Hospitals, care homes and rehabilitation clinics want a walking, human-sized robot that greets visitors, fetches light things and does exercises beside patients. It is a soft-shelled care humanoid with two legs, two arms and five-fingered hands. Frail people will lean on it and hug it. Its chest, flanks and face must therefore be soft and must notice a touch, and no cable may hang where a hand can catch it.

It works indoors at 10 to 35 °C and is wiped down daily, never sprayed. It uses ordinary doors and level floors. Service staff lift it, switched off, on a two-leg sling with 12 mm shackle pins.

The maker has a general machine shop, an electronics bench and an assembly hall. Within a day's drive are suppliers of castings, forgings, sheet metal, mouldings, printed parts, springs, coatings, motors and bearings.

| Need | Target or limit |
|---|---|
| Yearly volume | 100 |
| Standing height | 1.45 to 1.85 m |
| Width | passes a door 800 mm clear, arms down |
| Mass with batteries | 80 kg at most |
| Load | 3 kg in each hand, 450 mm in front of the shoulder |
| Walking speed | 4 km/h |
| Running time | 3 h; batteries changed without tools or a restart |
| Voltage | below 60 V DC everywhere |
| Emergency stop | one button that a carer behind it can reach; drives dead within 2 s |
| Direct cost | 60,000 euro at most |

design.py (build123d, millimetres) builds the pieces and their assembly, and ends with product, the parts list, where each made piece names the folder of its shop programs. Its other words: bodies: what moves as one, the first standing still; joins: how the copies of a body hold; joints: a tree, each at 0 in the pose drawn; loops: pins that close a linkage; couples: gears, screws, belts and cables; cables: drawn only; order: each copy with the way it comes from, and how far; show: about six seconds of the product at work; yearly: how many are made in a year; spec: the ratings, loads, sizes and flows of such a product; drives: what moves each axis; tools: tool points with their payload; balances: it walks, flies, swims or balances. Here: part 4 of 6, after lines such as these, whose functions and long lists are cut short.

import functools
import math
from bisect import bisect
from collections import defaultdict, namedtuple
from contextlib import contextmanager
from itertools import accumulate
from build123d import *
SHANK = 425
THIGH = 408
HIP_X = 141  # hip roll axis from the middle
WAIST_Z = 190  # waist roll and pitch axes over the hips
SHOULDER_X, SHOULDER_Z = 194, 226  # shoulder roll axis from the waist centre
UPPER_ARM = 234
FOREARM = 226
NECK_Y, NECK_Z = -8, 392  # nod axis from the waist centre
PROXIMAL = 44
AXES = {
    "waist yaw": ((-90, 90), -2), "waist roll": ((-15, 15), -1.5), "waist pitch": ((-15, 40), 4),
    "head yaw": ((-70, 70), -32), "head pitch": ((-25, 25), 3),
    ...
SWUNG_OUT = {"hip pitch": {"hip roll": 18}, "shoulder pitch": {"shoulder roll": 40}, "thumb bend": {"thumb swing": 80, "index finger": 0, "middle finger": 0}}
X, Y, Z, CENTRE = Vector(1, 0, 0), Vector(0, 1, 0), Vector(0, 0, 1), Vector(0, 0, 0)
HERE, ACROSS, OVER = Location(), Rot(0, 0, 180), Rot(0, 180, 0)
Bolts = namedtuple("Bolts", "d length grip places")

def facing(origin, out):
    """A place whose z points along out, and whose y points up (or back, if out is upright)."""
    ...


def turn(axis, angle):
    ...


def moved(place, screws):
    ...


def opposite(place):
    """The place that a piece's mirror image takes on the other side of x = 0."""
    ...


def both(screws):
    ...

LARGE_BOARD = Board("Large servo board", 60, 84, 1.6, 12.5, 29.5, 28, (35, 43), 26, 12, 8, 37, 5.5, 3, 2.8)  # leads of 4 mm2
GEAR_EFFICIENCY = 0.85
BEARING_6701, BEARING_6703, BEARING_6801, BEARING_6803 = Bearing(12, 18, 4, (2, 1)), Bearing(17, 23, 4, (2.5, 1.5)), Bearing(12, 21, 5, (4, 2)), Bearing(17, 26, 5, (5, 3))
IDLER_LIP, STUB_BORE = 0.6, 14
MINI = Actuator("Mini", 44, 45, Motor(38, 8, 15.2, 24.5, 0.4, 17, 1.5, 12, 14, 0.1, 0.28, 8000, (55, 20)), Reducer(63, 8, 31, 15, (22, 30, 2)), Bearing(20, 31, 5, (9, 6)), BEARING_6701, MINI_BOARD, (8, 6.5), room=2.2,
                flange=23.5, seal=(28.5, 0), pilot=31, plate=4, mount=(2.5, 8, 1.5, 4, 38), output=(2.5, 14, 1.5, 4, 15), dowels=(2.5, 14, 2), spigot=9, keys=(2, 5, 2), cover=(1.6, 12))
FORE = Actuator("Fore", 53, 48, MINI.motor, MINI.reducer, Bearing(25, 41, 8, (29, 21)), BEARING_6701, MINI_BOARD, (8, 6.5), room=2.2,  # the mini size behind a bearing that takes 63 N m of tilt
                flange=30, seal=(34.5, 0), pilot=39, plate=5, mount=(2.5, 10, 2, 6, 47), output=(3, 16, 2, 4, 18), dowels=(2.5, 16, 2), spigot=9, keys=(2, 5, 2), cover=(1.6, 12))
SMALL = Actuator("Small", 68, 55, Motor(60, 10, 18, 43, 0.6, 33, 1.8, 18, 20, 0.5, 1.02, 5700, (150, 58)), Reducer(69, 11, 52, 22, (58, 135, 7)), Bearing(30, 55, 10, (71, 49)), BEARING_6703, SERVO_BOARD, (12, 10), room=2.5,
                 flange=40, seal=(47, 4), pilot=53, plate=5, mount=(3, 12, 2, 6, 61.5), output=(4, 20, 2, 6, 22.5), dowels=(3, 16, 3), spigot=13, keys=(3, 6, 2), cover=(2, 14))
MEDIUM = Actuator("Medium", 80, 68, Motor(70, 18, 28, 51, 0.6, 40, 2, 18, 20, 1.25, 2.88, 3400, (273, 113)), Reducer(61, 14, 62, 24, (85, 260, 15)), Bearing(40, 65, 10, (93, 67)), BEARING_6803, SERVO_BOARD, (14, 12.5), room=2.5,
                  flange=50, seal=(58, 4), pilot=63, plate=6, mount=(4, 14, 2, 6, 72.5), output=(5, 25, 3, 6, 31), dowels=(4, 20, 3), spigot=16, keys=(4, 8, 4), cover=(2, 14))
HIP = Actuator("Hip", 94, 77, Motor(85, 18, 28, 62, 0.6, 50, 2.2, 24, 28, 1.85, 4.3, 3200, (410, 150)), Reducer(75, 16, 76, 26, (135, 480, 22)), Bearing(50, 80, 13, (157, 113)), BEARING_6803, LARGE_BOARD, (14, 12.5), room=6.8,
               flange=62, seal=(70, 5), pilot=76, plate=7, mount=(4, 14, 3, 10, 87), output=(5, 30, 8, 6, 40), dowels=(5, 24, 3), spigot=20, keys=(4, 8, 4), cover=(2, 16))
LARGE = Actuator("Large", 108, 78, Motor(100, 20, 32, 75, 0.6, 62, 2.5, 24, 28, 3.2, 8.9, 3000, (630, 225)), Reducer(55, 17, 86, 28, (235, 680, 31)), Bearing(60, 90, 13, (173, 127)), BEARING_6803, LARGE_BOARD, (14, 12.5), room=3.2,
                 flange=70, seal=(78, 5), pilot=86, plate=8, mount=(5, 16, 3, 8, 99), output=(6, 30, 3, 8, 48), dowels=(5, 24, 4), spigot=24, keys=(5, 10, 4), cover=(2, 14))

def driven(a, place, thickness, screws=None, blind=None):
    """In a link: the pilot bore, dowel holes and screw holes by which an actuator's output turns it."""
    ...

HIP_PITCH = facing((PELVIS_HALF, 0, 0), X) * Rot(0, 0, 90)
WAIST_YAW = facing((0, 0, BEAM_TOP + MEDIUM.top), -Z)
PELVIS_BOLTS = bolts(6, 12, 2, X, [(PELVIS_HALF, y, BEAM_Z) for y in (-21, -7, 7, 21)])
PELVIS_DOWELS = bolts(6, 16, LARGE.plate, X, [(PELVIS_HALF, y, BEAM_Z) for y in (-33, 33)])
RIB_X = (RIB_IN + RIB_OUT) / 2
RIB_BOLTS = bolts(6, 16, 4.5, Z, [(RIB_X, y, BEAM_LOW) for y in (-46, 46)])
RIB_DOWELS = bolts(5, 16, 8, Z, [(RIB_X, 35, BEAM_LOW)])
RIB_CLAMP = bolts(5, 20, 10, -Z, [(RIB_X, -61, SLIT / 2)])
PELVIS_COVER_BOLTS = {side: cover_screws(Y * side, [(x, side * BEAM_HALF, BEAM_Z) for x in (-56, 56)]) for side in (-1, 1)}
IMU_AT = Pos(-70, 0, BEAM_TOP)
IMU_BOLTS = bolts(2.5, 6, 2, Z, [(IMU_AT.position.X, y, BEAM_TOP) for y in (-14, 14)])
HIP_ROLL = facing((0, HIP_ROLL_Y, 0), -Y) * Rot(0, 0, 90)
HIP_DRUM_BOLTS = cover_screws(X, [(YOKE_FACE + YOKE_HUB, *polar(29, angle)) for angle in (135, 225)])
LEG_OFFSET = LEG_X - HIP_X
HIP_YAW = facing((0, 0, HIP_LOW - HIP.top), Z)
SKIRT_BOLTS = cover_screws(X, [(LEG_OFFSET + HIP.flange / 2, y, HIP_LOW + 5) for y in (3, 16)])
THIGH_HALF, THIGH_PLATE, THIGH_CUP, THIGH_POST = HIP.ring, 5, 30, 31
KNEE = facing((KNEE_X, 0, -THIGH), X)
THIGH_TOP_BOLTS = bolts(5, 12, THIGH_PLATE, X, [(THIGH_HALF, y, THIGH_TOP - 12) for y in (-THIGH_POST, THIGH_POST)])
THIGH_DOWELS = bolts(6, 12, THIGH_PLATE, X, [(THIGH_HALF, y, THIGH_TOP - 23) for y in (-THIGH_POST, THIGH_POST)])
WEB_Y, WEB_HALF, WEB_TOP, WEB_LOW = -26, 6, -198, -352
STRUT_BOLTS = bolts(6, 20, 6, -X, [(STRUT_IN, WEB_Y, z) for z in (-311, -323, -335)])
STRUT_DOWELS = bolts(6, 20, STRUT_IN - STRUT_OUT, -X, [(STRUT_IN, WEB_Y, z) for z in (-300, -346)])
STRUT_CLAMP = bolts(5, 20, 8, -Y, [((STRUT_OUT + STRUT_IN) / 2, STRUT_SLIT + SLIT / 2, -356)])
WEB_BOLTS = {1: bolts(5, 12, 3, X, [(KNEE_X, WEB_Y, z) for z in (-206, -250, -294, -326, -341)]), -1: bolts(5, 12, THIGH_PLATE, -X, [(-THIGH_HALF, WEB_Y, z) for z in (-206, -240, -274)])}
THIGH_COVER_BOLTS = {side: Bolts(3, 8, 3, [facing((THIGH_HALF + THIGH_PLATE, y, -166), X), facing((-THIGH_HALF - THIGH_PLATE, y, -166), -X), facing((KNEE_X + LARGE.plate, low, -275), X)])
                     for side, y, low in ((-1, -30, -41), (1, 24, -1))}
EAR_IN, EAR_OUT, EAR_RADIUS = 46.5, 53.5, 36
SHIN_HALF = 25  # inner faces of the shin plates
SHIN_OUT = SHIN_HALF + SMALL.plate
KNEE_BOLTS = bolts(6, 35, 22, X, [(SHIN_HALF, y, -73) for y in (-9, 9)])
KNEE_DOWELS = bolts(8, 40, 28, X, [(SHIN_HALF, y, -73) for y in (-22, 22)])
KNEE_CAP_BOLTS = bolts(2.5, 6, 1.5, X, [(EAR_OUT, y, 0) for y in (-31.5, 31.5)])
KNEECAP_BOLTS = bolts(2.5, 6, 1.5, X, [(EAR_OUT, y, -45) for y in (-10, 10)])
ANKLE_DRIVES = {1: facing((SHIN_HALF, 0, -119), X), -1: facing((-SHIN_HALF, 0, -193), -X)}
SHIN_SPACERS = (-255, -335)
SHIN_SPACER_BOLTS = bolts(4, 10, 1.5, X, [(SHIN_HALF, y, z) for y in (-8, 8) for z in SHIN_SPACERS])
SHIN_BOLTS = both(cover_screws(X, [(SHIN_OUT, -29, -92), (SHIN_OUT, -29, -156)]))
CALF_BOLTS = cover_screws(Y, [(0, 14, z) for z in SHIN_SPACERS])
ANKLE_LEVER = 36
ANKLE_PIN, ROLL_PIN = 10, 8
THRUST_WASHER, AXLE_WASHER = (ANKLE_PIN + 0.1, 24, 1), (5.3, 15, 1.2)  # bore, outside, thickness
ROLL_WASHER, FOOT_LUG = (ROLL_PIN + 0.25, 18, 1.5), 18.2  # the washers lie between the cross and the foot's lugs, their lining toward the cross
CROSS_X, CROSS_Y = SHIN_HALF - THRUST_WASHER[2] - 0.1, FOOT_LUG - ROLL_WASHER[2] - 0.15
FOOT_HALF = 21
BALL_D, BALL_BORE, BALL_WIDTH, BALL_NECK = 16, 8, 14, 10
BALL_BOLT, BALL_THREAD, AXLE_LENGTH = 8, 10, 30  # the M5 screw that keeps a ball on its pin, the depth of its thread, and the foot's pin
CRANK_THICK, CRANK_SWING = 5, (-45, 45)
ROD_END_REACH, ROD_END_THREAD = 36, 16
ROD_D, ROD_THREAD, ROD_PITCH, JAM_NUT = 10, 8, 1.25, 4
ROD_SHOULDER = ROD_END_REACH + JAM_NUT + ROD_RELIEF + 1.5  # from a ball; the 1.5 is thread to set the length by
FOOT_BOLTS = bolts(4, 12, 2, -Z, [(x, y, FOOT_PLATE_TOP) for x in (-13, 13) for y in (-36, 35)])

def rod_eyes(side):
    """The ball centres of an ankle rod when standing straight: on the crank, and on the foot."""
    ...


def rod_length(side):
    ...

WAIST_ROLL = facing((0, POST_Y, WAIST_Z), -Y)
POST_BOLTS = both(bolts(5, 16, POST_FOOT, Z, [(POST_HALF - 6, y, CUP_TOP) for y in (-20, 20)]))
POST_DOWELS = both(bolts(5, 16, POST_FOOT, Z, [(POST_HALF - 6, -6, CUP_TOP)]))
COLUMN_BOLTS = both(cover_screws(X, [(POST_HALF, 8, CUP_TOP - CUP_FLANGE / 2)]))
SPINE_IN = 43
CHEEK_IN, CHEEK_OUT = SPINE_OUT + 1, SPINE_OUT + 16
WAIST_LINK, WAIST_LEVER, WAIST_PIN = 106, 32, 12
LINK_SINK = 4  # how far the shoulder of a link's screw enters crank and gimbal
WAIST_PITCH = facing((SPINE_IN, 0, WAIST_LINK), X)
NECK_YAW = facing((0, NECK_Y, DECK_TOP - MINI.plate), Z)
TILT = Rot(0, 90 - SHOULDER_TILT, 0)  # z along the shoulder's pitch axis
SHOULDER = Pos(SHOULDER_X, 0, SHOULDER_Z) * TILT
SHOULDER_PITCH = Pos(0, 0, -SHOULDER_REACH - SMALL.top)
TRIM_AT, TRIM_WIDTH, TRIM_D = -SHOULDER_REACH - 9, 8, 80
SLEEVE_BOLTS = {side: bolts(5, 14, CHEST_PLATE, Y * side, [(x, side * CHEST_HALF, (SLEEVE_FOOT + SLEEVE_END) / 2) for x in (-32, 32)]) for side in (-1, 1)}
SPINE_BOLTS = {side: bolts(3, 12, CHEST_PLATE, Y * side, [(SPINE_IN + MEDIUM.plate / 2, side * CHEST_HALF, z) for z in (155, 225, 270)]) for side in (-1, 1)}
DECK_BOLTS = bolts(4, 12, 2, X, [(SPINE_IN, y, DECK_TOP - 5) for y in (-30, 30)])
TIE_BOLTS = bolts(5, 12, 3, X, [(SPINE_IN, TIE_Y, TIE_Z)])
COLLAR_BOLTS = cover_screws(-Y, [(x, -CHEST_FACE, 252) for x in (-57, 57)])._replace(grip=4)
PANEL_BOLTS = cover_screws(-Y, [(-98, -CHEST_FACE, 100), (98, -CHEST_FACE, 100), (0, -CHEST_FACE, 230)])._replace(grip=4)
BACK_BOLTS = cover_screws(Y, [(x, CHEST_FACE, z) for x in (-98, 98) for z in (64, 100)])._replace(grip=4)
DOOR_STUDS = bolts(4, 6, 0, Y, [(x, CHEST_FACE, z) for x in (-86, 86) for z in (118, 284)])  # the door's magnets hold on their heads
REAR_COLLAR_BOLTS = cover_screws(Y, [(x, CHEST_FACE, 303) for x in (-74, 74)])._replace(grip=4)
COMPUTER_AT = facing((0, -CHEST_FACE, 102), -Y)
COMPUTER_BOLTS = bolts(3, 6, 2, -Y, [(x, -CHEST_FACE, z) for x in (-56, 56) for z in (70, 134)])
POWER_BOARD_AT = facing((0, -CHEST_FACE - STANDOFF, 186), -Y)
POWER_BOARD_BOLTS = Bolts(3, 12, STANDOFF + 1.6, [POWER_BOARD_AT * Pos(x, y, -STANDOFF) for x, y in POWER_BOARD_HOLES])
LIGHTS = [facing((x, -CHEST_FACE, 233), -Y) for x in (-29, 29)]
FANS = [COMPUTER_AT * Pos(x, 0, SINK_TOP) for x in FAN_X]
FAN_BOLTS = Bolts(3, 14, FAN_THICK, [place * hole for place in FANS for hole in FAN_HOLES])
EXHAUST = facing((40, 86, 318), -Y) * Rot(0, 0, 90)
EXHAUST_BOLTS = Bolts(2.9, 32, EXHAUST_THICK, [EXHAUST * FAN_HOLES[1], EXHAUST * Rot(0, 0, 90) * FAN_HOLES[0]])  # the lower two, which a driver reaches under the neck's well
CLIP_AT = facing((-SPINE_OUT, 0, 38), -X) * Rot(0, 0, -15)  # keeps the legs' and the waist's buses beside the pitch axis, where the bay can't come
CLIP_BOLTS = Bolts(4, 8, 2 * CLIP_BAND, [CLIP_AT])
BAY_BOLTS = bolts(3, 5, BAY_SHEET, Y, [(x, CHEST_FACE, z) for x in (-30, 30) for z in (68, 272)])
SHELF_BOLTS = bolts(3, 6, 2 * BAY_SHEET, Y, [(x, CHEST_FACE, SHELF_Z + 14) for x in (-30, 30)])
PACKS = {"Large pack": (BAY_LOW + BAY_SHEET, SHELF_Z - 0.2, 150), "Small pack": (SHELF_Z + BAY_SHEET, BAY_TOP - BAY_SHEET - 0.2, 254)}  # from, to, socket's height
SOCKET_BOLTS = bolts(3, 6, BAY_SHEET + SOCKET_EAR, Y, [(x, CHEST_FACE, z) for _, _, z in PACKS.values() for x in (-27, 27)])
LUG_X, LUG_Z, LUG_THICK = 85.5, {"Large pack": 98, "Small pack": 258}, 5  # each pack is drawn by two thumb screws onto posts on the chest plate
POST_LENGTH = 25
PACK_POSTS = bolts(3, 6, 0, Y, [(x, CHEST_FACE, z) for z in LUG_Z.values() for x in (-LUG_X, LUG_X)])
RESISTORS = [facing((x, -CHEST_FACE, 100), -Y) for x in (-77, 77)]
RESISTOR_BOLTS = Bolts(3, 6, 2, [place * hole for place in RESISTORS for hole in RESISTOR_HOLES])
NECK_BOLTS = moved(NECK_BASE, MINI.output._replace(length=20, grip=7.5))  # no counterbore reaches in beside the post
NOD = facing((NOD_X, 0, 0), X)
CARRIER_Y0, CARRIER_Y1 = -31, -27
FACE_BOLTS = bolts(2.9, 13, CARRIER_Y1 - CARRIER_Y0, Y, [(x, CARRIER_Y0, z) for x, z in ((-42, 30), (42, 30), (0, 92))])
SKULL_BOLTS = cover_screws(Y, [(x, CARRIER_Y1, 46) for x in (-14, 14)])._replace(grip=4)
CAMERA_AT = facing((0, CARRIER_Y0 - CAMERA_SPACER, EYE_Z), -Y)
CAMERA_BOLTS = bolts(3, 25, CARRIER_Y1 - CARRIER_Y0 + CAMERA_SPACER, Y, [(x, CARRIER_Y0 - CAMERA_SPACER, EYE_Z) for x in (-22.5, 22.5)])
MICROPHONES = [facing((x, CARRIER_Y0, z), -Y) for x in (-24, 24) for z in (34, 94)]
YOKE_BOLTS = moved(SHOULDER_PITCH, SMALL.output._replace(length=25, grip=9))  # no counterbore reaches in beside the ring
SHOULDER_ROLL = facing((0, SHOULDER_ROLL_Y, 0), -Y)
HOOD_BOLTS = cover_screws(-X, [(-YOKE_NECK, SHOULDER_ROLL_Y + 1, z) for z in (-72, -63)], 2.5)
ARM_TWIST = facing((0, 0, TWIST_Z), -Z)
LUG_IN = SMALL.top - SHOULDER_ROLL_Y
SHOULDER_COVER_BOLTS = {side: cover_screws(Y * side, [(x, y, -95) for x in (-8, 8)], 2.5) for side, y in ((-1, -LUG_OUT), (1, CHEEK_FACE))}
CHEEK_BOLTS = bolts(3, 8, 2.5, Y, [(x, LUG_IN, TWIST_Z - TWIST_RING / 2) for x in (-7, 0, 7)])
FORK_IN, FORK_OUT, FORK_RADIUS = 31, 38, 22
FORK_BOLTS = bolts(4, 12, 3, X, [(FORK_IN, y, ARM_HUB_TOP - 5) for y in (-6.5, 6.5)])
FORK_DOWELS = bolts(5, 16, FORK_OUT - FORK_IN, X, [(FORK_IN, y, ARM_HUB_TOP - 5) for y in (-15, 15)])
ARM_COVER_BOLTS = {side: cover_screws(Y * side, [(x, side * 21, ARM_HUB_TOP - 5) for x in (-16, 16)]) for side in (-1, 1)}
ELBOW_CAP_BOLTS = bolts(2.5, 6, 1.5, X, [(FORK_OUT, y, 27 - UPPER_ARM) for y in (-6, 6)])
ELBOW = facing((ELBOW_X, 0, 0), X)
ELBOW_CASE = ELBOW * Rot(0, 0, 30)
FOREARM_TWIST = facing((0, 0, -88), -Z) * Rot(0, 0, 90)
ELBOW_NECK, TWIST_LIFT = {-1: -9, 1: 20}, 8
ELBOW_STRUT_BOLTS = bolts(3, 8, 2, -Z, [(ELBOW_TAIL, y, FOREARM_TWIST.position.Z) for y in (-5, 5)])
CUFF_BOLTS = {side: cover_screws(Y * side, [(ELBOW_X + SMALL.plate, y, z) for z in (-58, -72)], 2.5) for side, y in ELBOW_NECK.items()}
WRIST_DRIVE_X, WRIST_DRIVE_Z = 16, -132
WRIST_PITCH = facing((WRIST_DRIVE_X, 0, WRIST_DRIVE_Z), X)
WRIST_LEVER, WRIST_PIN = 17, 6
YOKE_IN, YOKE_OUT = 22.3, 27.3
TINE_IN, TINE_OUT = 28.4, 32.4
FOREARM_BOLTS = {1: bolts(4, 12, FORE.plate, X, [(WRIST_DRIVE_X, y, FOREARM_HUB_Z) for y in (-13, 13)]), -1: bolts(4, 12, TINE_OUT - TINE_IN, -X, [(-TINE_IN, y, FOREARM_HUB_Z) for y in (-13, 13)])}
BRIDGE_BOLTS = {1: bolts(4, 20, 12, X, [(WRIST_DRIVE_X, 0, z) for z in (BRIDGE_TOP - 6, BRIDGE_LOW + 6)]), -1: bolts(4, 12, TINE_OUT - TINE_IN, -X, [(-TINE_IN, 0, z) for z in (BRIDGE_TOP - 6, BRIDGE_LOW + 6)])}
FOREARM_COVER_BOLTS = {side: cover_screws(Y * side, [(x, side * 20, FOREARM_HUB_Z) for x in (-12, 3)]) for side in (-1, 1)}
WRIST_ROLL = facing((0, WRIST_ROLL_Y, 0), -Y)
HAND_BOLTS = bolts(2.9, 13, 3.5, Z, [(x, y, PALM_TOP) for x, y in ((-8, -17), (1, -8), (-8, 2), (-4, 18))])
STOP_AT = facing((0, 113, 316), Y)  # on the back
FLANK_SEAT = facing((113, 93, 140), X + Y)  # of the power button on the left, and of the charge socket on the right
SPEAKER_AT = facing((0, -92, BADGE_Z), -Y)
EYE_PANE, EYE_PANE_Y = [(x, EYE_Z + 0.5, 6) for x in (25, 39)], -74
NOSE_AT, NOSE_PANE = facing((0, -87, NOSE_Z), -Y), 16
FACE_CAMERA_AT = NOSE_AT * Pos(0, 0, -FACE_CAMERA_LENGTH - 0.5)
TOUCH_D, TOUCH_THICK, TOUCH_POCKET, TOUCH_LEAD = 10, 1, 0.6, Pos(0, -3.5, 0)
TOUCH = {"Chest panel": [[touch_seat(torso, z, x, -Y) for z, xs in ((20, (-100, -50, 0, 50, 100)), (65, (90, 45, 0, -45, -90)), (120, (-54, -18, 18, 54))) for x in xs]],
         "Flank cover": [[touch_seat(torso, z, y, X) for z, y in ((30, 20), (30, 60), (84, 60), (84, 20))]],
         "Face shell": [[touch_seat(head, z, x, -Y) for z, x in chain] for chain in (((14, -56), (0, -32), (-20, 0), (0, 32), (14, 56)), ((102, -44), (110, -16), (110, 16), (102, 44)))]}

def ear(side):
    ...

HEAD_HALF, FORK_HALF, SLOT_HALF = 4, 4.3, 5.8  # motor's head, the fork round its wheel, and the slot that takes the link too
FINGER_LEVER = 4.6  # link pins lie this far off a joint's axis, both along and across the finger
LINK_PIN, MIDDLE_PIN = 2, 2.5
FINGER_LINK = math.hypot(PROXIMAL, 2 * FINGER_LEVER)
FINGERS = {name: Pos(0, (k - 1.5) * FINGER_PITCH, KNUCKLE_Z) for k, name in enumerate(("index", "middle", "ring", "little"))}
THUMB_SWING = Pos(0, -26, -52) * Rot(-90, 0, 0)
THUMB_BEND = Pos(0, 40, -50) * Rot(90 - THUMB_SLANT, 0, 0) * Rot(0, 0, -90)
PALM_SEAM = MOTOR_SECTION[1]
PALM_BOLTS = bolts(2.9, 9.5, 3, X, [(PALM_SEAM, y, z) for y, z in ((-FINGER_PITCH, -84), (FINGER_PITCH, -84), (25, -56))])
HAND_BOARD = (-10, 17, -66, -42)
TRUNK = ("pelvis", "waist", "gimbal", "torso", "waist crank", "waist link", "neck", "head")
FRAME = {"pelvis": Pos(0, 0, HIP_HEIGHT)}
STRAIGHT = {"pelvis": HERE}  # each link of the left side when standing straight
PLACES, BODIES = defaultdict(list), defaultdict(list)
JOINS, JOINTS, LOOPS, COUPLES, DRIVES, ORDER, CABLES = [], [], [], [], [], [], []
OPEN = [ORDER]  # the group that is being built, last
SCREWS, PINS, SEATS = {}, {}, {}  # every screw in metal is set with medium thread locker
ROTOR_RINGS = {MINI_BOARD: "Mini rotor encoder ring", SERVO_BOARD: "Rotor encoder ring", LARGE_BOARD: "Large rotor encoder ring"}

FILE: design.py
OUTPUT_RINGS = {MINI.tube: "Mini output encoder ring", SMALL.tube: "Output encoder ring", LARGE.tube: "Large output encoder ring"}

# On the right side a piece is its own mirror image as it is, turned across, or turned over; or it is a mirrored piece.
TURNED = dict.fromkeys(("Pelvis side", "Outer knee ear", "Inner knee ear", "Outer shin plate", "Inner shin plate", "Knee disc", "Outer elbow ear", "Inner elbow ear", "Elbow disc", "Elbow strut",
                        "Forearm hub", "Forearm bridge", "Outer forearm plate", "Inner forearm plate", "Wrist link", "Finger link", "Finger motor", "Distal phalanx", "Thumb tip", "Palm pad"), ACROSS)
TURNED["Eye lens"] = Pos(-EYE_PANE[0][0] - EYE_PANE[1][0], 0, 0)
TURNED["Inner thigh plate"] = Pos(2 * THIGH_HALF + THIGH_PLATE, 0, 0)
TURNED["Thigh web"] = Pos(0, 2 * WEB_Y, 0) * ACROSS
TURNED["Pelvis rib"] = Pos(-2 * RIB_X, 0, 0)
TURNED.update(dict.fromkeys(("Hip yoke", "Hip drum"), OVER))

HANDED = ("Hip bracket", "Hip skirt", "Outer thigh plate", "Knee strut", "Front thigh cover", "Rear thigh cover", "Shoulder yoke", "Shoulder hood", "Front shoulder cover", "Rear shoulder cover",
          "Elbow bracket", "Front elbow cover", "Rear elbow cover", "Front forearm cover", "Rear forearm cover", "Hand bracket", "Palm", "Hand back", "Proximal phalanx", "Thumb base", "Eye bezel",
          "Flank cover", "Flank pad")


def xyz(v):
    return [round(n, 5) for n in v]


def latest(piece, before=0):
    return f"{piece}-{len(PLACES[piece]) - before}"


def solved(gap, low, high):
    """The angle between low and high at which a linkage closes."""
    for _ in range(40):
        middle = (low + high) / 2
        low, high = (middle, high) if gap(middle) * gap(low) > 0 else (low, middle)
    return low


class Side:
    """Places the copies of the trunk (0), the left (1) or the right side (-1), and notes the order in which they go on."""

    def __init__(self, sign):
        self.sign, self.word = sign, ("", "left ", "right ")[sign]

    def named(self, name):
        return name if name in TRUNK else self.word + name

    def at(self, link, place=HERE):
        return FRAME[self.named(link)] * (opposite(place) if self.sign < 0 else place)

    def point(self, link, point):
        return xyz(self.at(link, Pos(point)).position)

    def way(self, link, way, place=HERE):
        return xyz((self.at(link, place * Pos(way)).position - self.at(link, place).position).normalized())

    def angle(self, axis):
        return AXES[axis][2 if self.sign < 0 else 1]

    def link(self, name, on, place, motion=HERE):
        STRAIGHT[name], FRAME[self.named(name)] = STRAIGHT[on] * place, self.at(on, place * motion)

    def pivot(self, link, way, place=HERE):
        return {"at": xyz(self.at(link, place).position), "axis": self.way(link, way * (self.sign or 1), place)}

    def hinge(self, name, on, moves, place, way, axis=None, angle=None, span=None):
        axis = axis or name
        angle, span = self.angle(axis) if angle is None else angle, span or AXES[axis][0]
        self.link(moves, on, place, turn(way, angle))
        JOINTS.append({"name": self.named(name), "type": "hinge", "on": self.named(on), "moves": self.named(moves), **self.pivot(moves, way), "range": [round(end - angle, 2) for end in span]})
        if name in SWUNG_OUT:
            JOINTS[-1]["after"] = {self.named(other): round(out - self.angle(other if other in AXES else "finger"), 2) for other, out in SWUNG_OUT[name].items()}

    def copy(self, piece, link, place=HERE):
        if piece in HANDED:
            piece = (self.word + piece).capitalize()
        PLACES[piece].append(self.at(link, place) * (TURNED.get(piece, HERE) if self.sign < 0 else HERE))
        name = f"{piece}-{len(PLACES[piece])}"
        BODIES[self.named(link)].append(name)
        return name

    def step(self, copies, way, travel):
        OPEN[-1].append({"put": copies, **({"from": way, "travel": travel} if way and OPEN[-1] else {})})

    def thread_on(self, piece, link, place, *moves):
        """A piece that needs several straight moves, listed from its place outward."""
        OPEN[-1].append({"put": [self.copy(piece, link, place)], "path": [[round(far * n, 3) for n in self.way(link, way, place)] for way, far in moves]})

    def put(self, piece, link, way=None, travel=80, place=HERE, **joins):
        """way is the side it comes from, in the piece's own coordinates."""
        name = self.copy(piece, link, place)
        self.step([name], way and self.way(link, way, place), travel)
        JOINS.extend([name, other, kind] for kind, other in joins.items())
        return name

    @contextmanager
    def aside(self, name, link, way, travel, place=HERE, sideways=None):
        """What is put within is built aside, and then goes on as one; sideways is a second move, in the link, that takes it further out."""
        OPEN.append([])
        yield
        ORDER.append({"group": self.word + name, "steps": OPEN.pop()})
        if sideways:
            OPEN[-1].append({"put": ["@" + self.word + name], "path": [xyz(Vector(self.way(link, way, place)) * travel), xyz(Vector(self.way(link, sideways)) * sideways.length)]})
        else:
            self.step(["@" + self.word + name], way and self.way(link, way, place), travel)

    def padded(self, cover, pad, link, way):
        """Glues the sensors on a cover and the pad over them, and chains them behind it."""
        shell = self.put(cover, link)
        for chain in TOUCH[cover]:
            for seat in chain:
                self.put("Touch sensor", link, Z, 6, seat, glue=shell)
            for a, b in zip(chain, chain[1:]):
                self.cable(WIRE, [(link, seat * TOUCH_LEAD * Pos(0, 0, z)) for seat, z in ((a, 0), (a, -7), (b, -7), (b, 0))])
        self.put(pad, link, way, 130, glue=shell)
        return shell

    def cable(self, d, corners):
        """corners are (link, place or point) along its way, each rounded to a radius of 3.1 diameters where the next ones allow it."""
        points = [self.at(link, spot if isinstance(spot, Location) else Pos(spot)).position for link, spot in corners]
        legs = [b - a for a, b in zip(points, points[1:])]
        bends = [0, *(math.tan(math.radians(a.get_angle(b)) / 2) * 3.1 * d + 0.05 for a, b in zip(legs, legs[1:])), 0]
        share = [min(1, leg.length / (a + b + 1e-6)) for leg, a, b in zip(legs, bends, bends[1:])]
        bends = [bend * min(share[max(k - 1, 0):k + 1]) for k, bend in enumerate(bends)]
        through = []
        for k, leg in enumerate(legs):
            way = leg.normalized()
            ends = [(k, points[k] + way * bends[k]), (k + 1, points[k + 1] - way * bends[k + 1])]
            through += [[self.named(corners[n][0]), [round(v, 2) for v in point], xyz(way)] for n, point in ends[:1 + ((ends[1][1] - ends[0][1]).length > 0.5)]]
        CABLES.append({"d": d, "finish": "black rubber", "through": through})

    def screw(self, link, *sets, well=4, aside=None, kind="Screw"):
        """well: how deep the heads lie; aside: the way from which screws come that have little room over them."""
        for screws in sets:
            piece = f"{kind} {'ST' if screws.d == 2.9 else 'M'}{screws.d}x{screws.length}"
            SCREWS[piece] = screws.d, screws.length
            ways = defaultdict(list)
            for place in screws.places:
                ways[tuple(self.way(link, Z, place))].append(self.copy(piece, link, place * Pos(0, 0, screws.grip)))
            for way, copies in ways.items():
                travel = screws.length + screws.d + well
                if aside:
                    OPEN[-1].append({"put": copies, "path": [[round(travel * n, 3) for n in way], [round(140 * n, 3) for n in self.way(link, aside, HERE)]]})
                else:
                    self.step(copies, list(way), travel)

    def pin(self, d, length, link, place, way, into, join="press"):
        PINS[f"Pin {d}x{length}"] = d, length
        return self.put(f"Pin {d}x{length}", link, way, length + 12, place, **{join: into})

    def dowel(self, link, dowels, into):
        piece = f"Pin {dowels.d}x{dowels.length}"
        PINS[piece] = dowels.d, dowels.length
        copies = [self.copy(piece, link, place * Pos(0, 0, dowels.grip - dowels.length)) for place in dowels.places]
        self.step(copies, self.way(link, Z, dowels.places[0]), dowels.length + 12)
        JOINS.extend([pin, into, "press"] for pin in copies)

    def bearing(self, name, inner, outer, place, way, travel):
        """inner and outer are the links that carry its rings; place is given in the first."""
        rings = [self.copy(f"{name} inner ring", inner, place), self.copy(f"{name} outer ring", outer, STRAIGHT[outer].inverse() * STRAIGHT[inner] * place)]
        self.step(rings, self.way(inner, way, place), travel)
        return rings

    def actuator(self, joint, a, case, place, output, cover=None, axes=None, out=None, travel=12, sideways=None):
        """Builds a joint's actuator aside and puts it on from behind; case and output are the links that carry its two ends."""
        size, core, rotor, m = a.name, a.core, f"{joint} rotor", a.motor
        mini = "" if a.sealed else "Mini "
        kind = lambda name: (mini + name).capitalize()
        out = out or STRAIGHT[output].inverse() * STRAIGHT[case] * place
        hinge = next(j for j in JOINTS if j["name"] == self.named(joint))
        forward = hinge["on"] == self.named(case)
        self.link(rotor, case, HERE)
        JOINTS.append({"name": self.named(rotor), "type": "hinge", "on": self.named(case), "moves": self.named(rotor), "at": xyz(self.at(case, place).position), "axis": hinge["axis"]})
        depth, shared = a.length + 10, place * Pos(0, 0, MINI.length - a.length if a is FORE else 0)  # shared: where the core's pieces stand
        with self.aside(f"{joint} actuator", case, -Z, travel, place, sideways):
            housing = self.put(f"{size} housing", case, place=place)
            inner, outer = self.bearing(f"{size} output bearing", output, case, out * Pos(0, 0, a.z_gears), Z, 20)
            carrier = self.put(f"{size} disc carrier", output, -Z, depth, out, press=inner)
            with self.aside(f"{joint} rotor", rotor, -Z, depth, place):  # the ring gear is open in front, so that each press has an anvil
                ring = self.put(f"{core} ring gear", case, place=shared)
                nose = self.bearing("Rotor bearing" if a.nose_bearing is BEARING_6803 else f"{core} nose bearing", rotor, case, place * Pos(0, 0, a.z_nose), -Z, 20)
                shaft = self.put(f"{core} rotor shaft", rotor, -Z, 25, shared, press=nose[0])
                eccentric = self.put(f"{core} eccentric", rotor, Z, 25, shared, press=shaft)
                magnets = self.put(f"{core} rotor", rotor, -Z, 40, shared, glue=shaft)
                tail = self.bearing(kind("rotor bearing"), rotor, case, place * Pos(0, 0, a.z_tail), -Z, 15)
                JOINS.extend([[nose[1], ring, "press"], [tail[0], shaft, "press"]])
            JOINS.append([outer, housing, "press"])
            for key in a.keys.places:
                JOINS.append([self.pin(a.keys.d, a.keys.length, case, place * key, Z, housing), ring, "press"])
            cap = self.put(f"{size} bearing cap", case, Z, 10, place, press=outer)
            if a.sealed:
                self.put(f"{size} lip seal", case, Z, 20, place * Pos(0, 0, -a.lip), press=cap)
            stator = self.put(f"{core} stator", case, -Z, depth, shared, glue=housing)  # the housing guides it over the magnets
            self.put(kind("wave washer"), case, -Z, 12, place * Pos(0, 0, a.z_lip))
            shield = self.put(f"{core} end shield", case, -Z, 25, shared)
            self.put("Large lead grommet" if a.board is LARGE_BOARD else "Lead grommet", case, -Z, 12, place * Pos(0, a.lead_at, a.z_lip - 1), press=shield)
            self.put(ROTOR_RINGS[a.board], rotor, -Z, 20, place * Pos(0, 0, a.z_board), glue=shaft)
            with self.aside(f"{joint} output", output, Z, depth, out):
                flange = self.put(f"{size} output flange", output, place=out, press=inner)
                tube = self.put(f"{size} cable tube", output, -Z, 15, out * Pos(0, 0, a.z_scale), press=flange)
                self.dowel(output, moved(out, a.dowels), flange)
            self.put(OUTPUT_RINGS[a.tube], output, -Z, 12, out * Pos(0, 0, a.z_scale), glue=tube)
            self.put(a.board.name, case, -Z, 15, place * Pos(0, 0, a.z_cover), glue=shield)
            lid = self.put(cover or f"{core} rear cover", case, -Z, 12, shared)
            self.screw(case, moved(place, a.cover))
        self.screw(case, moved(place, a.mount))
        SEATS[joint] = a, case, place
        for x in (-a.board.pitch, 0, a.board.pitch):
            self.cable(a.board.wire, [(case, place * Pos(x, a.lead_from, a.z_shield + 1)), (case, place * Pos(x, a.board.phases, a.z_board))])
        COUPLES.append({"follows": self.named(rotor), "drive": hinge["name"], "ratio": -a.ratio if forward else a.ratio, "between": [eccentric, carrier if forward else ring], "unit": True})
        axis, partner, gain = axes or (joint, None, 1)
        DRIVES.append({"joint": self.named(axis), "by": [stator, magnets], "rated": round(m.torque * a.ratio * GEAR_EFFICIENCY * gain, 1), "peak": round(m.peak * a.ratio * GEAR_EFFICIENCY * gain),
                       "speed": round(m.rpm * 6 / a.ratio / gain), "brake": False, **({"with": self.named(partner)} if partner else {})})
        return moved(out, a.output), lid

    def idler(self, inner, outer, place, ear, stub):
        """Pressed into an ear from its inner face, at place."""
        rings = self.bearing("Idler bearing", inner, outer, place * Pos(0, 0, -IDLER_LIP), -Z, 15)
        JOINS.extend([[rings[0], stub, "press"], [rings[1], ear, "press"]])

    def parallelogram(self, name, frame, crank, link, driven, eye, far, bush, screw, sink=0):
        """A link between a crank's pin at eye, given in the crank, and the pin on the driven link, far from it."""
        angle, span = self.angle(name), AXES[name][0]
        self.hinge(f"{name} link", crank, link, Pos(eye), -X, angle=angle if frame != "torso" else -angle, span=span if frame != "torso" else (-span[1], -span[0]))
        LOOPS.append({"between": [self.named(link), self.named(driven)], **self.pivot(link, X, Pos(0, 0, -far))})
        piece, (bore, _, _, _, lip) = name.split()[0].capitalize(), BUSHES[bush]
        along = Plane((lip, 0, 0), -Z, X).location
        with self.aside(link, link, X, 15):
            bar = self.put(f"{piece} link", link, place=along)
            for end in (0, far):
                self.put(bush, link, -Z, 10, along * Pos(end, 0, -lip), press=bar)
        for carrier in (crank, driven):
            self.put(screw, carrier, Z, 30, facing(eye, X) * Pos(0, 0, -sink))


# Buses are flat cables with supply and data, given by their thickness and twice as wide: loose cores in a braided sleeve, which twist along the hollow shafts.
# Their contacts are crimped on, and get their plug's shell once they are threaded.
LEG_BUS, BUS, ARM_BUS, THIN_BUS = 3.6, 2.8, 2, 1.6  # 4, 2.5, 1 and 0.5 mm2, fine strands in thin-wall ETFE: cores of 3, 2.4, 1.6 and 1.2, and a CAN pair
SIGNAL, ENCODER_LEAD, WIRE, FINE_WIRE = 2, 1.2, 1, 0.8
BUSHES = {"Bush 6": (6, 8, 4, 12, 1), "Bush 8": (8, 10, 7.5, 15, 1), "Bush 12": (12, 14, 7, 20, 1)}  # bore, outside, length, flange, its thickness


def build_trunk(t, left, right):
    t.hinge("waist yaw", "pelvis", "waist", HERE, Z)
    t.hinge("waist roll", "waist", "gimbal", Pos(0, 0, WAIST_Z), Y)
    t.hinge("waist pitch", "gimbal", "torso", HERE, X)
    low, high = AXES["waist pitch"][0]
    t.hinge("waist pitch crank", "torso", "waist crank", Pos(0, 0, WAIST_LINK), X, angle=-t.angle("waist pitch"), span=(-high, -low))
    t.hinge("head yaw", "torso", "neck", Pos(0, NECK_Y, NECK_Z), Z)
    t.hinge("head pitch", "neck", "head", HERE, X)

    t.put("Waist cup", "waist")
    to_pelvis, _ = t.actuator("waist yaw", MEDIUM, "waist", WAIST_YAW, "pelvis", travel=80)
    t.dowel("waist", POST_DOWELS, t.put("Waist post", "waist", Z, 20))
    t.screw("waist", POST_BOLTS)
    to_gimbal, _ = t.actuator("waist roll", MEDIUM, "waist", WAIST_ROLL, "gimbal", travel=80)
    gimbal = t.put("Waist gimbal", "gimbal", -Y, 110)
    t.screw("gimbal", to_gimbal)
    t.put("Waist sleeve", "waist", -Z, 130)
    t.screw("waist", COLUMN_BOLTS)
    with t.aside("pelvis beam", "pelvis", -Z, 30):
        beam = t.put("Pelvis beam", "pelvis")
        for s in (left, right):
            s.put("Pelvis rib", "pelvis", -Z, 20)
        t.dowel("pelvis", both(RIB_DOWELS), beam)
        t.screw("pelvis", both(RIB_BOLTS))
        t.put("Inertial sensor", "pelvis", Z, 15, IMU_AT)
        t.screw("pelvis", IMU_BOLTS)
    t.screw("pelvis", to_pelvis)

    crank_seat = Pos(0, 0, -WAIST_LINK) * WAIST_PITCH * Rot(0, 0, 90)
    with t.aside("spine", "torso", Z, 80):
        spines = {1: t.put("Spine plate", "torso")}
        to_crank, _ = t.actuator("waist pitch crank", MEDIUM, "torso", WAIST_PITCH, "waist crank", axes=("waist pitch", None, 1), out=crank_seat)
        with t.aside("neck deck", "torso", -X, 30):
            t.put("Neck deck", "torso")
            t.actuator("head yaw", MINI, "torso", NECK_YAW, "neck")
        t.put("Spine tie", "torso", -X, 20)
        spines[-1] = t.put("Spine plate", "torso", X, 30, ACROSS)
        t.screw("torso", both(DECK_BOLTS), both(TIE_BOLTS))
        for side, spine in spines.items():
            t.put("Bush 12", "torso", -Z, 15, facing((side * CHEEK_IN, 0, 0), -X * side), press=spine)
    for side in (1, -1):
        t.pin(WAIST_PIN, CHEEK_OUT - SPINE_IN, "gimbal", facing((side * SPINE_IN, 0, 0), X * side), Z, gimbal)
    t.put("Waist crank", "waist crank", Z, 20, crank_seat)
    t.screw("waist crank", to_crank)
    t.parallelogram("waist pitch", "torso", "waist crank", "waist link", "gimbal", (CHEEK_OUT, -WAIST_LEVER, 0), WAIST_LINK, "Bush 8", "Shoulder screw 8", LINK_SINK)

    t.put("Cable clip", "torso", Z, 20, CLIP_AT)
    t.screw("torso", CLIP_BOLTS)
    front = t.put("Front chest plate", "torso", -Y, 30)
    t.screw("torso", both(SPINE_BOLTS[-1]))
    for s in (left, right):
        s.hinge("shoulder pitch", "torso", "shoulder", Pos(SHOULDER_X, 0, SHOULDER_Z), (TILT * Pos(Z)).position)
        with s.aside("shoulder sleeve", "torso", Y, 100):
            sleeve = s.put("Shoulder sleeve", "torso", place=SHOULDER)
            s.actuator("shoulder pitch", SMALL, "torso", SHOULDER * SHOULDER_PITCH, "shoulder")
            s.put("Trim ring", "torso", Z, 20, SHOULDER * Pos(0, 0, TRIM_AT), glue=sleeve)
        s.screw("torso", moved(SHOULDER, SLEEVE_BOLTS[-1]))
    t.put("Rear chest plate", "torso", Y, 30)
    t.screw("torso", both(SPINE_BOLTS[1]), both(moved(SHOULDER, SLEEVE_BOLTS[1])))

    t.put("Computer", "torso", Z, 40, COMPUTER_AT)
    t.screw("torso", COMPUTER_BOLTS)
    t.step([t.copy("Spacer", "torso", place) for place in POWER_BOARD_BOLTS.places], t.way("torso", -Y), 15)
    t.put("Power board", "torso", Z, 30, POWER_BOARD_AT)
    for place in LIGHTS:
        t.put("Light module", "torso", Z, 10, place, glue=front)
    for place in FANS:
        t.put("Fan", "torso", Z, 20, place)
    for place in RESISTORS:
        t.put("Brake resistor", "torso", Z, 20, place)
    t.screw("torso", POWER_BOARD_BOLTS, FAN_BOLTS, RESISTOR_BOLTS)
    t.step([t.copy("Pack post", "torso", place) for place in PACK_POSTS.places], t.way("torso", Y), 15)
    t.put("Battery bay", "torso", Y, 30)
    t.put("Battery shelf", "torso", Y, 60)
    t.screw("torso", BAY_BOLTS, SHELF_BOLTS)
    for _, _, z in PACKS.values():
        t.put("Pack socket", "torso", Y, 60, Pos(0, 0, z))
    t.screw("torso", SOCKET_BOLTS, DOOR_STUDS)
    studs = BODIES["torso"][-len(DOOR_STUDS.places):]

    with t.aside("collar", "torso", -Y, 260):
        collar = t.put("Collar", "torso")
        t.put("Light guide", "torso", -Y, 20, glue=collar)
    t.screw("torso", COLLAR_BOLTS)
    with t.aside("rear collar", "torso", Y, 130):
        t.put("Rear collar", "torso")
        t.put("Stop button", "torso", Z, 40, STOP_AT)
        t.put("Stop button nut", "torso", -Z, 28, STOP_AT)
        for s in (left, right):
            s.put("Exhaust fan", "torso", Vector(-1, 0, 0.05), 45, EXHAUST)
        t.screw("torso", both(EXHAUST_BOLTS), well=0)
    t.screw("torso", REAR_COLLAR_BOLTS)
    with t.aside("chest panel", "torso", -Y, 120):
        panel = t.padded("Chest panel", "Chest pad", "torso", -Y)
        with t.aside("badge", "torso", -Y, 40):
            badge = t.put("Badge", "torso", glue=panel)
            t.put("Speaker", "torso", -Z, 10, SPEAKER_AT, glue=badge)
    t.screw("torso", PANEL_BOLTS)
    for s, piece in ((left, "Power button"), (right, "Charge socket")):
        with s.aside("flank cover", "torso", Vector(0.35, 1, 0), 130):
            s.padded("Flank cover", "Flank pad", "torso", X)
            s.put(piece, "torso", Z, 40, FLANK_SEAT)
            s.put("Panel nut", "torso", -Z, 28, FLANK_SEAT)
    t.screw("torso", BACK_BOLTS)
    for pack in PACKS:
        t.put(pack, "torso", Y, 80)
    t.step([t.copy("Thumb screw", "torso", place * Pos(0, 0, POST_LENGTH + LUG_THICK)) for place in PACK_POSTS.places], t.way("torso", Y), 15)
    with t.aside("battery door", "torso", Y, 80):
        door = t.put("Battery door", "torso")
        for stud, place in zip(studs, DOOR_STUDS.places):
            t.put("Door magnet", "torso", -Z, 10, place * Pos(0, 0, DOOR_STUDS.d), glue=door, magnet=stud)

    t.put("Neck post", "neck", Z, 100)
    t.screw("neck", NECK_BOLTS)
    to_head, _ = t.actuator("head pitch", MINI, "neck", NOD, "head")
    with t.aside("head carrier", "head", X, 20):
        carrier = t.put("Head carrier", "head")
        t.step([t.copy("Camera spacer", "head", place) for place in CAMERA_BOLTS.places], t.way("head", -Y), 20)
        t.put("Depth camera", "head", Z, 30, CAMERA_AT)
        t.screw("head", CAMERA_BOLTS)
        t.put("Sensor hub", "head", Z, 15, facing((0, CARRIER_Y1, 76), Y), glue=carrier)
        for place in MICROPHONES:
            t.put("Microphone", "head", Z, 10, place * Pos(0, 0, -3), glue=carrier)
    t.screw("head", to_head)
    with t.aside("face", "head", Vector(0, -1, 0.6), 140):
        face = t.padded("Face shell", "Face pad", "head", -Y)
        for s in (left, right):
            s.put("Eye lens", "head", -Y, 30, glue=s.put("Eye bezel", "head", -Y, 30, glue=face))
        nose = t.put("Nose bezel", "head", -Y, 20, glue=face)
        t.put("Nose lens", "head", Z, 10, NOSE_AT, glue=nose)
        t.put("Face camera", "head", -Z, 20, FACE_CAMERA_AT, glue=nose)
        t.put("Mouth grille", "head", -Y, 20, glue=face)
    t.screw("head", FACE_BOLTS)
    t.put("Skull", "head", Vector(0, 1, 1), 140)
    t.screw("head", SKULL_BOLTS)


def build_ankle_rod(s, side, crank, link, bracket):
    """side is 1 for the outer rod and -1 for the inner."""
    top, foot = rod_eyes(side)
    eye, half = Pos(top.X, ANKLE_LEVER, 0), rod_length(side) / 2 + ROD_SHOULDER
    start, end = s.at(crank, eye).position, s.at("foot", Pos(foot.X, ANKLE_LEVER, 0)).position
    along, bore = (start - end).normalized(), Vector(s.way(crank, X))
    FRAME[s.named(link)] = Plane(start, bore.cross(along), along).location
    JOINTS.append({"name": s.named(link), "type": "ball", "on": s.named(crank), "moves": s.named(link), "at": xyz(start), "axis": xyz(along), "range": {"tilt": [-50, 50], "lean": [-10, 10], "turn": [-10, 10]}})
    LOOPS.append({"between": [s.named(link), s.named("foot")], "type": "ball", "at": xyz(end)})
    ends = ((crank, eye, HERE), ("foot", Pos(foot.X, ANKLE_LEVER, 0), Pos(0, 0, -2 * half) * OVER))
    with s.aside(link, "shank", X * side, 25):
        s.put(f"{link.split()[0].capitalize()} ankle rod", link, place=Pos(0, 0, -half))
        for carrier, ball, place in ends:
            s.put("Jam nut", link, Z, 20, place * Pos(0, 0, -ROD_END_REACH - JAM_NUT))
            s.step([s.copy("Rod end", link, place), s.copy("Rod end ball", carrier, ball * Rot(0, 0, 90))], s.way(link, Z, place), 15)
    s.put("Foot axle", "foot", Z, 35, facing((side * (FOOT_HALF + BALL_WIDTH - 0.1), ANKLE_LEVER, 0), X * side), press=bracket)
    for carrier, ball, _ in ends:
        s.put("Ball bolt", carrier, Z, 25, ball * facing((side * BALL_WIDTH / 2, 0, 0), X * side))

def build_leg(s):
    s.hinge("hip pitch", "pelvis", "hip yoke", Pos(HIP_X, 0, 0), X)
    s.hinge("hip roll", "hip yoke", "hip", HERE, -Y)
    s.hinge("hip yaw", "hip", "thigh", Pos(LEG_OFFSET, 0, 0), Z)
    s.hinge("knee", "thigh", "shank", Pos(0, 0, -THIGH), X)
    s.hinge("ankle pitch", "shank", "ankle", Pos(0, 0, -SHANK), X)
    s.hinge("ankle roll", "ankle", "foot", HERE, -Y)
    words = {1: "outer", -1: "inner"}
    crank_seats = {side: facing((side * SHIN_HALF, 0, 0), X * side) * Rot(0, 0, -90 * side) for side in words}
    for side, word in words.items():
        top, foot = rod_eyes(side)
        axle, ball = Pos(0, 0, top.Z), s.at("foot", Pos(foot.X, ANKLE_LEVER, 0)).position
        gap = lambda angle: (s.at("shank", axle * turn(X, angle) * Pos(top.X, ANKLE_LEVER, 0)).position - ball).length - rod_length(side) - 2 * ROD_SHOULDER
        s.hinge(f"{word} crank", "shank", f"{word} crank", axle, X, angle=solved(gap, -30, 30), span=CRANK_SWING)

    with s.aside("pelvis side", "pelvis", X, 100):
        s.dowel("pelvis", PELVIS_DOWELS, s.put("Pelvis side", "pelvis"))
        to_yoke, _ = s.actuator("hip pitch", LARGE, "pelvis", HIP_PITCH, "hip yoke")
    s.screw("pelvis", PELVIS_BOLTS, RIB_CLAMP)
    JOINS.append([latest("Pelvis rib", s.sign > 0), latest("Large housing"), "clamp"])
    with s.aside("hip yoke", "hip yoke", X, 30):
        s.put("Hip yoke", "hip yoke")
        to_hip, _ = s.actuator("hip roll", HIP, "hip yoke", HIP_ROLL, "hip", "Hip end cover", travel=45)
    s.screw("hip yoke", to_yoke)

    with s.aside("leg", "hip", -Y, 190):
        s.put("Thigh head", "thigh")
        to_bracket, _ = s.actuator("hip yaw", HIP, "thigh", HIP_YAW, "hip", travel=45)
        with s.aside("thigh frame", "thigh", X, 100):
            s.dowel("thigh", THIGH_DOWELS, s.put("Outer thigh plate", "thigh"))
            to_shank, stub = s.actuator("knee", LARGE, "thigh", KNEE * Rot(0, 0, 225), "shank", "Knee rear cover", out=Pos(0, 0, THIGH) * KNEE)
            s.put("Thigh web", "thigh", -X, 20)
            s.screw("thigh", WEB_BOLTS[1])
            s.dowel("thigh", STRUT_DOWELS, s.put("Knee strut", "thigh", -X, 45, clamp=latest("Large housing")))
            s.screw("thigh", STRUT_BOLTS, STRUT_CLAMP)
        s.dowel("thigh", moved(ACROSS, THIGH_DOWELS), s.put("Inner thigh plate", "thigh", -X, 20))
        s.screw("thigh", both(THIGH_TOP_BOLTS), WEB_BOLTS[-1], kind="Button screw")
        s.put("Hip bracket", "hip", Z, 20)
        s.screw("hip", to_bracket)
        with s.aside("shank", "shank", -Z, 40):
            plates, to_cranks = {}, {}
            s.step([s.copy("Shin spacer", "shank", Pos(0, 0, z)) for z in SHIN_SPACERS], None, 0)
            for side, word in words.items():
                with s.aside(f"{word} shin plate", "shank", X * side, 70):
                    plates[side] = s.put(f"{word.capitalize()} shin plate", "shank", place=HERE if side > 0 else ACROSS)
                    axes = ("ankle pitch", "ankle roll", 2) if side > 0 else ("ankle roll", "ankle pitch", 2 * rod_eyes(1)[1].X / ANKLE_LEVER)
                    to_cranks[side], _ = s.actuator(f"{word} crank", SMALL, "shank", ANKLE_DRIVES[side], f"{word} crank", axes=axes, out=crank_seats[side])
            s.screw("shank", both(SHIN_SPACER_BOLTS))
            s.put("Knee block", "shank", Z, 30)
        s.dowel("shank", KNEE_DOWELS, s.put("Outer knee ear", "shank", X, 30))
        with s.aside("inner knee ear", "shank", -X, 30):
            ear = s.put("Inner knee ear", "shank", place=ACROSS)
            s.idler("thigh", "shank", facing((-EAR_IN, 0, -THIGH), -X), ear, stub)
        s.dowel("shank", moved(ACROSS, KNEE_DOWELS), ear)
        s.screw("shank", to_shank, both(KNEE_BOLTS))
        with s.aside("foot", "shank", -Z, 40):
            plate = s.put("Foot plate", "foot")
            bracket = s.put("Foot bracket", "foot", Z, 20)
            s.screw("foot", FOOT_BOLTS)
            s.put("Shoe", "foot", Z, 110, glue=plate)
            sole = s.put("Sole", "foot", -Z, 15, glue=plate)
            for tread in ("Toe tread", "Heel tread"):
                s.put(tread, "foot", -Z, 10, glue=sole)
            with s.aside("ankle cross", "foot", Z, 40):
                cross = s.put("Ankle cross", "ankle")
                for side in (1, -1):
                    s.put("Needle bearing 10", "ankle", -Z, 20, facing((side * CROSS_X, 0, 0), -X * side), press=cross)
                    s.put("Needle bearing 8", "ankle", -Z, 20, facing((0, side * CROSS_Y, 0), -Y * side), press=cross)
            for side in (1, -1):
                s.put("Roll thrust washer", "foot", Y, 30, facing((0, side * FOOT_LUG, 0), -Y * side))
                s.pin(ROLL_PIN, 20, "foot", facing((0, side * (CROSS_Y - 9.5), 0), Y * side), Z, bracket)
        ends = [facing((side * SHIN_OUT, 0, -SHANK), X * side) for side in words]
        for end in ends:
            s.put("Thrust washer", "shank", Y, 30, end * Pos(0, 0, SHIN_HALF - SHIN_OUT - THRUST_WASHER[2]))
        JOINS.append([s.put("Ankle axle", "shank", Z, 70, facing((0, 0, -SHANK), X), press=plates[1]), plates[-1], "press"])
        for end in ends:
            s.put("Axle washer", "shank", Z, 10, end)
        s.screw("shank", Bolts(5, BALL_BOLT, AXLE_WASHER[2], ends), kind="Button screw")
        for side, word in words.items():
            s.put("Ankle crank", f"{word} crank", Z, 15, crank_seats[side])
            s.screw(f"{word} crank", to_cranks[side])
            build_ankle_rod(s, side, f"{word} crank", f"{word} rod", bracket)
        for side, word in ((-1, "Front"), (1, "Rear")):
            s.put(f"{word} thigh cover", "thigh", Y * side, 130)
            s.screw("thigh", THIGH_COVER_BOLTS[side])
        s.put("Calf cover", "shank", Vector(0, 1, 0.12), 110)
        s.put("Kneecap", "shank", -Y, 110)
        s.put("Shin cover", "shank", -Y, 110)
        for place in (HERE, ACROSS):
            s.put("Knee disc", "shank", X, 20, place)
        s.screw("shank", both(KNEE_CAP_BOLTS), CALF_BOLTS, SHIN_BOLTS, both(KNEECAP_BOLTS))
        s.put("Hip skirt", "hip", Z, 170, Pos(LEG_OFFSET, 0, 0))
        s.screw("hip", SKIRT_BOLTS)
    s.screw("hip", to_hip)
    s.put("Hip drum", "hip yoke", Z, 80)
    s.screw("hip yoke", HIP_DRUM_BOLTS, well=85)


def middle_joint(bend):
    """How far the link bends a finger's middle joint when its knuckle is bent so far."""
    pin = lambda angle: (turn(Y, bend) * Pos(0, 0, -PROXIMAL) * turn(Y, angle) * Pos(FINGER_LEVER, 0, FINGER_LEVER)).position - Vector(-FINGER_LEVER, 0, FINGER_LEVER)
    angle = solved(lambda angle: pin(angle).length - FINGER_LINK, -25, 125)
    return angle, math.degrees(math.atan2(-pin(angle).X, -pin(angle).Z))


def finger_drive(s, joint, case, place, link):
    copies = [s.copy("Finger motor", case, place), s.copy("Finger wheel", link)]
    DRIVES.append({"joint": s.named(joint), "by": copies, "rated": 0.5, "peak": 1, "speed": 180})
    return copies


def build_hand(s):
    palm = s.put("Palm", "hand")
    s.put("Palm pad", "hand", -X, 10, glue=palm)
    last, lean = middle_joint(AXES["finger"][0][1])
    for name, place in FINGERS.items():
        root, tip, link = f"{name} finger", f"{name} tip", f"{name} link"
        bend, slant = middle_joint(s.angle("finger"))
        s.hinge(root, "hand", root, place, Y, "finger")
        s.hinge(tip, root, tip, Pos(0, 0, -PROXIMAL), Y, angle=bend, span=(0, last))
        s.hinge(link, "hand", link, place * Pos(-FINGER_LEVER, 0, FINGER_LEVER), Y, angle=slant, span=(middle_joint(0)[1], lean))
        LOOPS.append({"between": [s.named(link), s.named(tip)], **s.pivot(link, Y, Pos(0, 0, -FINGER_LINK))})
        with s.aside(root, "hand", X, 25):
            motor, wheel = finger_drive(s, root, "hand", place, root)
            s.step([motor, wheel], None, 0)
            JOINS.append([motor, palm, "glue"])
            s.pin(LINK_PIN, 8, "hand", place * facing((-FINGER_LEVER, SLOT_HALF - 0.1, FINGER_LEVER), -Y), -Z, motor)
            s.put("Finger link", link, Z, 8, Plane((0, HEAD_HALF + 0.3, 0), -Z, Y).location)
            with s.aside(tip, tip, -Y, 12):
                distal = s.put("Distal phalanx", tip)
                s.pin(LINK_PIN, 8, tip, facing((FINGER_LEVER, SLOT_HALF - 0.1, FINGER_LEVER), -Y), -Z, distal, "glue")
            proximal = s.put("Proximal phalanx", root, X, 25)
            s.pin(MIDDLE_PIN, 16, root, facing((0, -8, -PROXIMAL), Y), -Z, proximal, "glue")
            s.put("Knuckle shaft", root, Y, 25, glue=proximal)
    s.hinge("thumb swing", "hand", "thumb", THUMB_SWING, Y)
    s.hinge("thumb bend", "thumb", "thumb tip", THUMB_BEND, Y)
    with s.aside("thumb", "hand", X, 16):
        base = s.put("Thumb base", "thumb")
        motor, wheel = finger_drive(s, "thumb bend", "thumb", THUMB_BEND, "thumb tip")
        s.step([motor, wheel], s.way("thumb", -Z, THUMB_BEND), 50)
        JOINS.append([motor, base, "glue"])
        tip = s.put("Thumb tip", "thumb tip", -Z, 25)
        s.put("Knuckle shaft", "thumb tip", Y, 25, glue=tip)
        motor, wheel = finger_drive(s, "thumb swing", "hand", THUMB_SWING, "thumb")
        s.step([motor, wheel], s.way("thumb", Z), 25)
        JOINS.append([motor, palm, "glue"])
        s.put("Knuckle shaft", "thumb", Y, 25, glue=base)
    with s.aside("hand back", "hand", X, 20):
        back = s.put("Hand back", "hand")
        s.put("Hand controller", "hand", -X, 10, Pos(PALM_SEAM + 2.5, sum(HAND_BOARD[:2]) / 2, sum(HAND_BOARD[2:]) / 2), glue=back)
    s.put("Hand bracket", "hand", Z, 15)
    s.screw("hand", PALM_BOLTS, HAND_BOLTS)


def build_arm(s):
    s.hinge("shoulder roll", "shoulder", "upper arm", HERE, -Y)
    s.hinge("arm twist", "upper arm", "lower arm", HERE, Z)
    s.hinge("elbow", "lower arm", "elbow", Pos(0, 0, -UPPER_ARM), -X)
    s.hinge("forearm twist", "elbow", "forearm", HERE, Z)
    s.hinge("wrist pitch", "forearm", "wrist", Pos(0, 0, -FOREARM), X)
    s.hinge("wrist pitch crank", "forearm", "wrist crank", Pos(0, 0, WRIST_DRIVE_Z), X, "wrist pitch")
    s.hinge("wrist roll", "wrist", "hand", HERE, Y)
    covers = ((-1, "Front"), (1, "Rear"))
    crank_seat = Pos(0, 0, -WRIST_DRIVE_Z) * WRIST_PITCH * Rot(0, 0, -90)

    s.put("Shoulder yoke", "shoulder", Z, 30, TILT)
    s.screw("shoulder", moved(TILT, YOKE_BOLTS))
    to_arm, shoulder_stub = s.actuator("shoulder roll", SMALL, "shoulder", TILT * SHOULDER_ROLL, "upper arm", "Shoulder rear cover", out=SHOULDER_ROLL, travel=25)
    s.thread_on("Shoulder hood", "shoulder", TILT, (-X, 22), (Z, 110))
    s.screw("shoulder", moved(TILT, HOOD_BOLTS), well=23, aside=(TILT * Pos(Z)).position)
    with s.aside("arm", "upper arm", -Y, 110):
        s.put("Arm bracket", "upper arm")
        to_hub, _ = s.actuator("arm twist", SMALL, "upper arm", ARM_TWIST, "lower arm")
        s.put("Arm hub", "lower arm", -Z, 20)
        s.screw("lower arm", to_hub)
        s.dowel("lower arm", FORK_DOWELS, s.put("Outer elbow ear", "lower arm", X, 20))
        s.screw("lower arm", FORK_BOLTS)
        with s.aside("forearm", "lower arm", -X, 100):
            s.put("Elbow bracket", "elbow")
            to_forearm, _ = s.actuator("forearm twist", FORE, "elbow", FOREARM_TWIST, "forearm", travel=TWIST_LIFT, sideways=-60 * X)
            to_ear, stub = s.actuator("elbow", SMALL, "elbow", ELBOW_CASE, "lower arm", "Elbow rear cover", out=Pos(0, 0, -UPPER_ARM) * ELBOW)
            s.put("Elbow strut", "elbow", -X, 20)
            s.screw("elbow", ELBOW_STRUT_BOLTS)
            s.put("Forearm hub", "forearm", -Z, 20)
            s.screw("forearm", to_forearm)
            with s.aside("wrist drive", "forearm", X, 60):
                plate = s.put("Outer forearm plate", "forearm")
                to_crank, _ = s.actuator("wrist pitch crank", FORE, "forearm", WRIST_PITCH, "wrist crank", axes=("wrist pitch", None, 1), out=crank_seat)
                s.put("Bush 6", "forearm", -Z, 8, facing((TINE_IN - 1, 0, -FOREARM), X), press=plate)
                s.put("Forearm bridge", "forearm", -X, 20)
                s.screw("forearm", BRIDGE_BOLTS[1])
            with s.aside("inner forearm plate", "forearm", -X, 15):
                plate = s.put("Inner forearm plate", "forearm")
                s.put("Bush 6", "forearm", -Z, 8, facing((1 - TINE_IN, 0, -FOREARM), -X), press=plate)
            s.screw("forearm", *FOREARM_BOLTS.values(), BRIDGE_BOLTS[-1])
            with s.aside("wrist", "forearm", -Z, 40):
                yoke = s.put("Wrist yoke", "wrist")
                to_hand, _ = s.actuator("wrist roll", MINI, "wrist", WRIST_ROLL, "hand")
                with s.aside("hand", "hand", -Y, 60):
                    build_hand(s)
                s.screw("hand", to_hand)
            for side in (1, -1):
                s.pin(WRIST_PIN, 10, "wrist", facing((side * YOKE_IN, 0, 0), X * side), Z, yoke)
            s.put("Wrist crank", "wrist crank", Z, 15, crank_seat)
            s.screw("wrist crank", to_crank)
            s.parallelogram("wrist pitch", "forearm", "wrist crank", "wrist link", "wrist", (YOKE_OUT, WRIST_LEVER, 0), FOREARM + WRIST_DRIVE_Z, "Bush 6", "Shoulder screw 6")
            for side, word in covers:
                s.put(f"{word} elbow cover", "elbow", Y * side, 90)
                s.put(f"{word} forearm cover", "forearm", Y * side, 70)
                s.screw("elbow", CUFF_BOLTS[side])
                s.screw("forearm", FOREARM_COVER_BOLTS[side])
        with s.aside("inner elbow ear", "lower arm", -X, 20):
            ear = s.put("Inner elbow ear", "lower arm", place=ACROSS)
            s.idler("elbow", "lower arm", facing((-FORK_IN, 0, 0), -X), ear, stub)
        s.dowel("lower arm", moved(ACROSS, FORK_DOWELS), ear)
        s.screw("lower arm", to_ear, moved(ACROSS, FORK_BOLTS))
        s.thread_on("Front arm cover", "lower arm", HERE, (-Y, 21), (Z, 4), (-Y, 4), (Z, 106), (-Y, 60))
    s.screw("upper arm", to_arm)
    with s.aside("arm cheek", "upper arm", Y, 20):
        s.idler("shoulder", "upper arm", facing((0, LUG_IN, 0), Y), s.put("Arm cheek", "upper arm"), shoulder_stub)
    s.screw("upper arm", CHEEK_BOLTS)
    s.put("Rear arm cover", "lower arm", Y, 70)
    s.screw("lower arm", *ARM_COVER_BOLTS.values(), well=25)
    for place in (HERE, ACROSS):
        s.put("Elbow disc", "lower arm", X, 20, Pos(0, 0, -UPPER_ARM) * place)
    s.screw("lower arm", both(ELBOW_CAP_BOLTS))
    for side, word in covers:
        s.put(f"{word} shoulder cover", "upper arm", Y * side, 55)
        s.screw("upper arm", SHOULDER_COVER_BOLTS[side])


MIDDLE, LEFT, RIGHT = Side(0), Side(1), Side(-1)
build_trunk(MIDDLE, LEFT, RIGHT)
for limbs in (LEFT, RIGHT):
    build_leg(limbs)
    build_arm(limbs)
for way, word in ((-1, "Front"), (1, "Rear")):
    MIDDLE.put(f"{word} pelvis cover", "pelvis", Y * way, 130)
    MIDDLE.screw("pelvis", PELVIS_COVER_BOLTS[way])


# ---------------------------------------------------------------- harness
SWEEP_LIFT = {"Mini": 1.3, "Fore": 1.3, "Small": 1.4, "Hip": 4.6, "Large": 3.6}  # how high a bus lies over the board, so that it clears the edge of the board's hole


def on_board(joint, x, depth=0.0, y=0.0):
    a, link, place = SEATS[joint]
    return link, place * Pos(x, y, a.z_cover - depth)


def window(joint, side, behind):
    """From a servo board's socket straight out through the rear cover."""
    a = SEATS[joint][0]
    return [on_board(joint, side * a.board.window, depth) for depth in (0, a.length + a.z_cover + behind)]
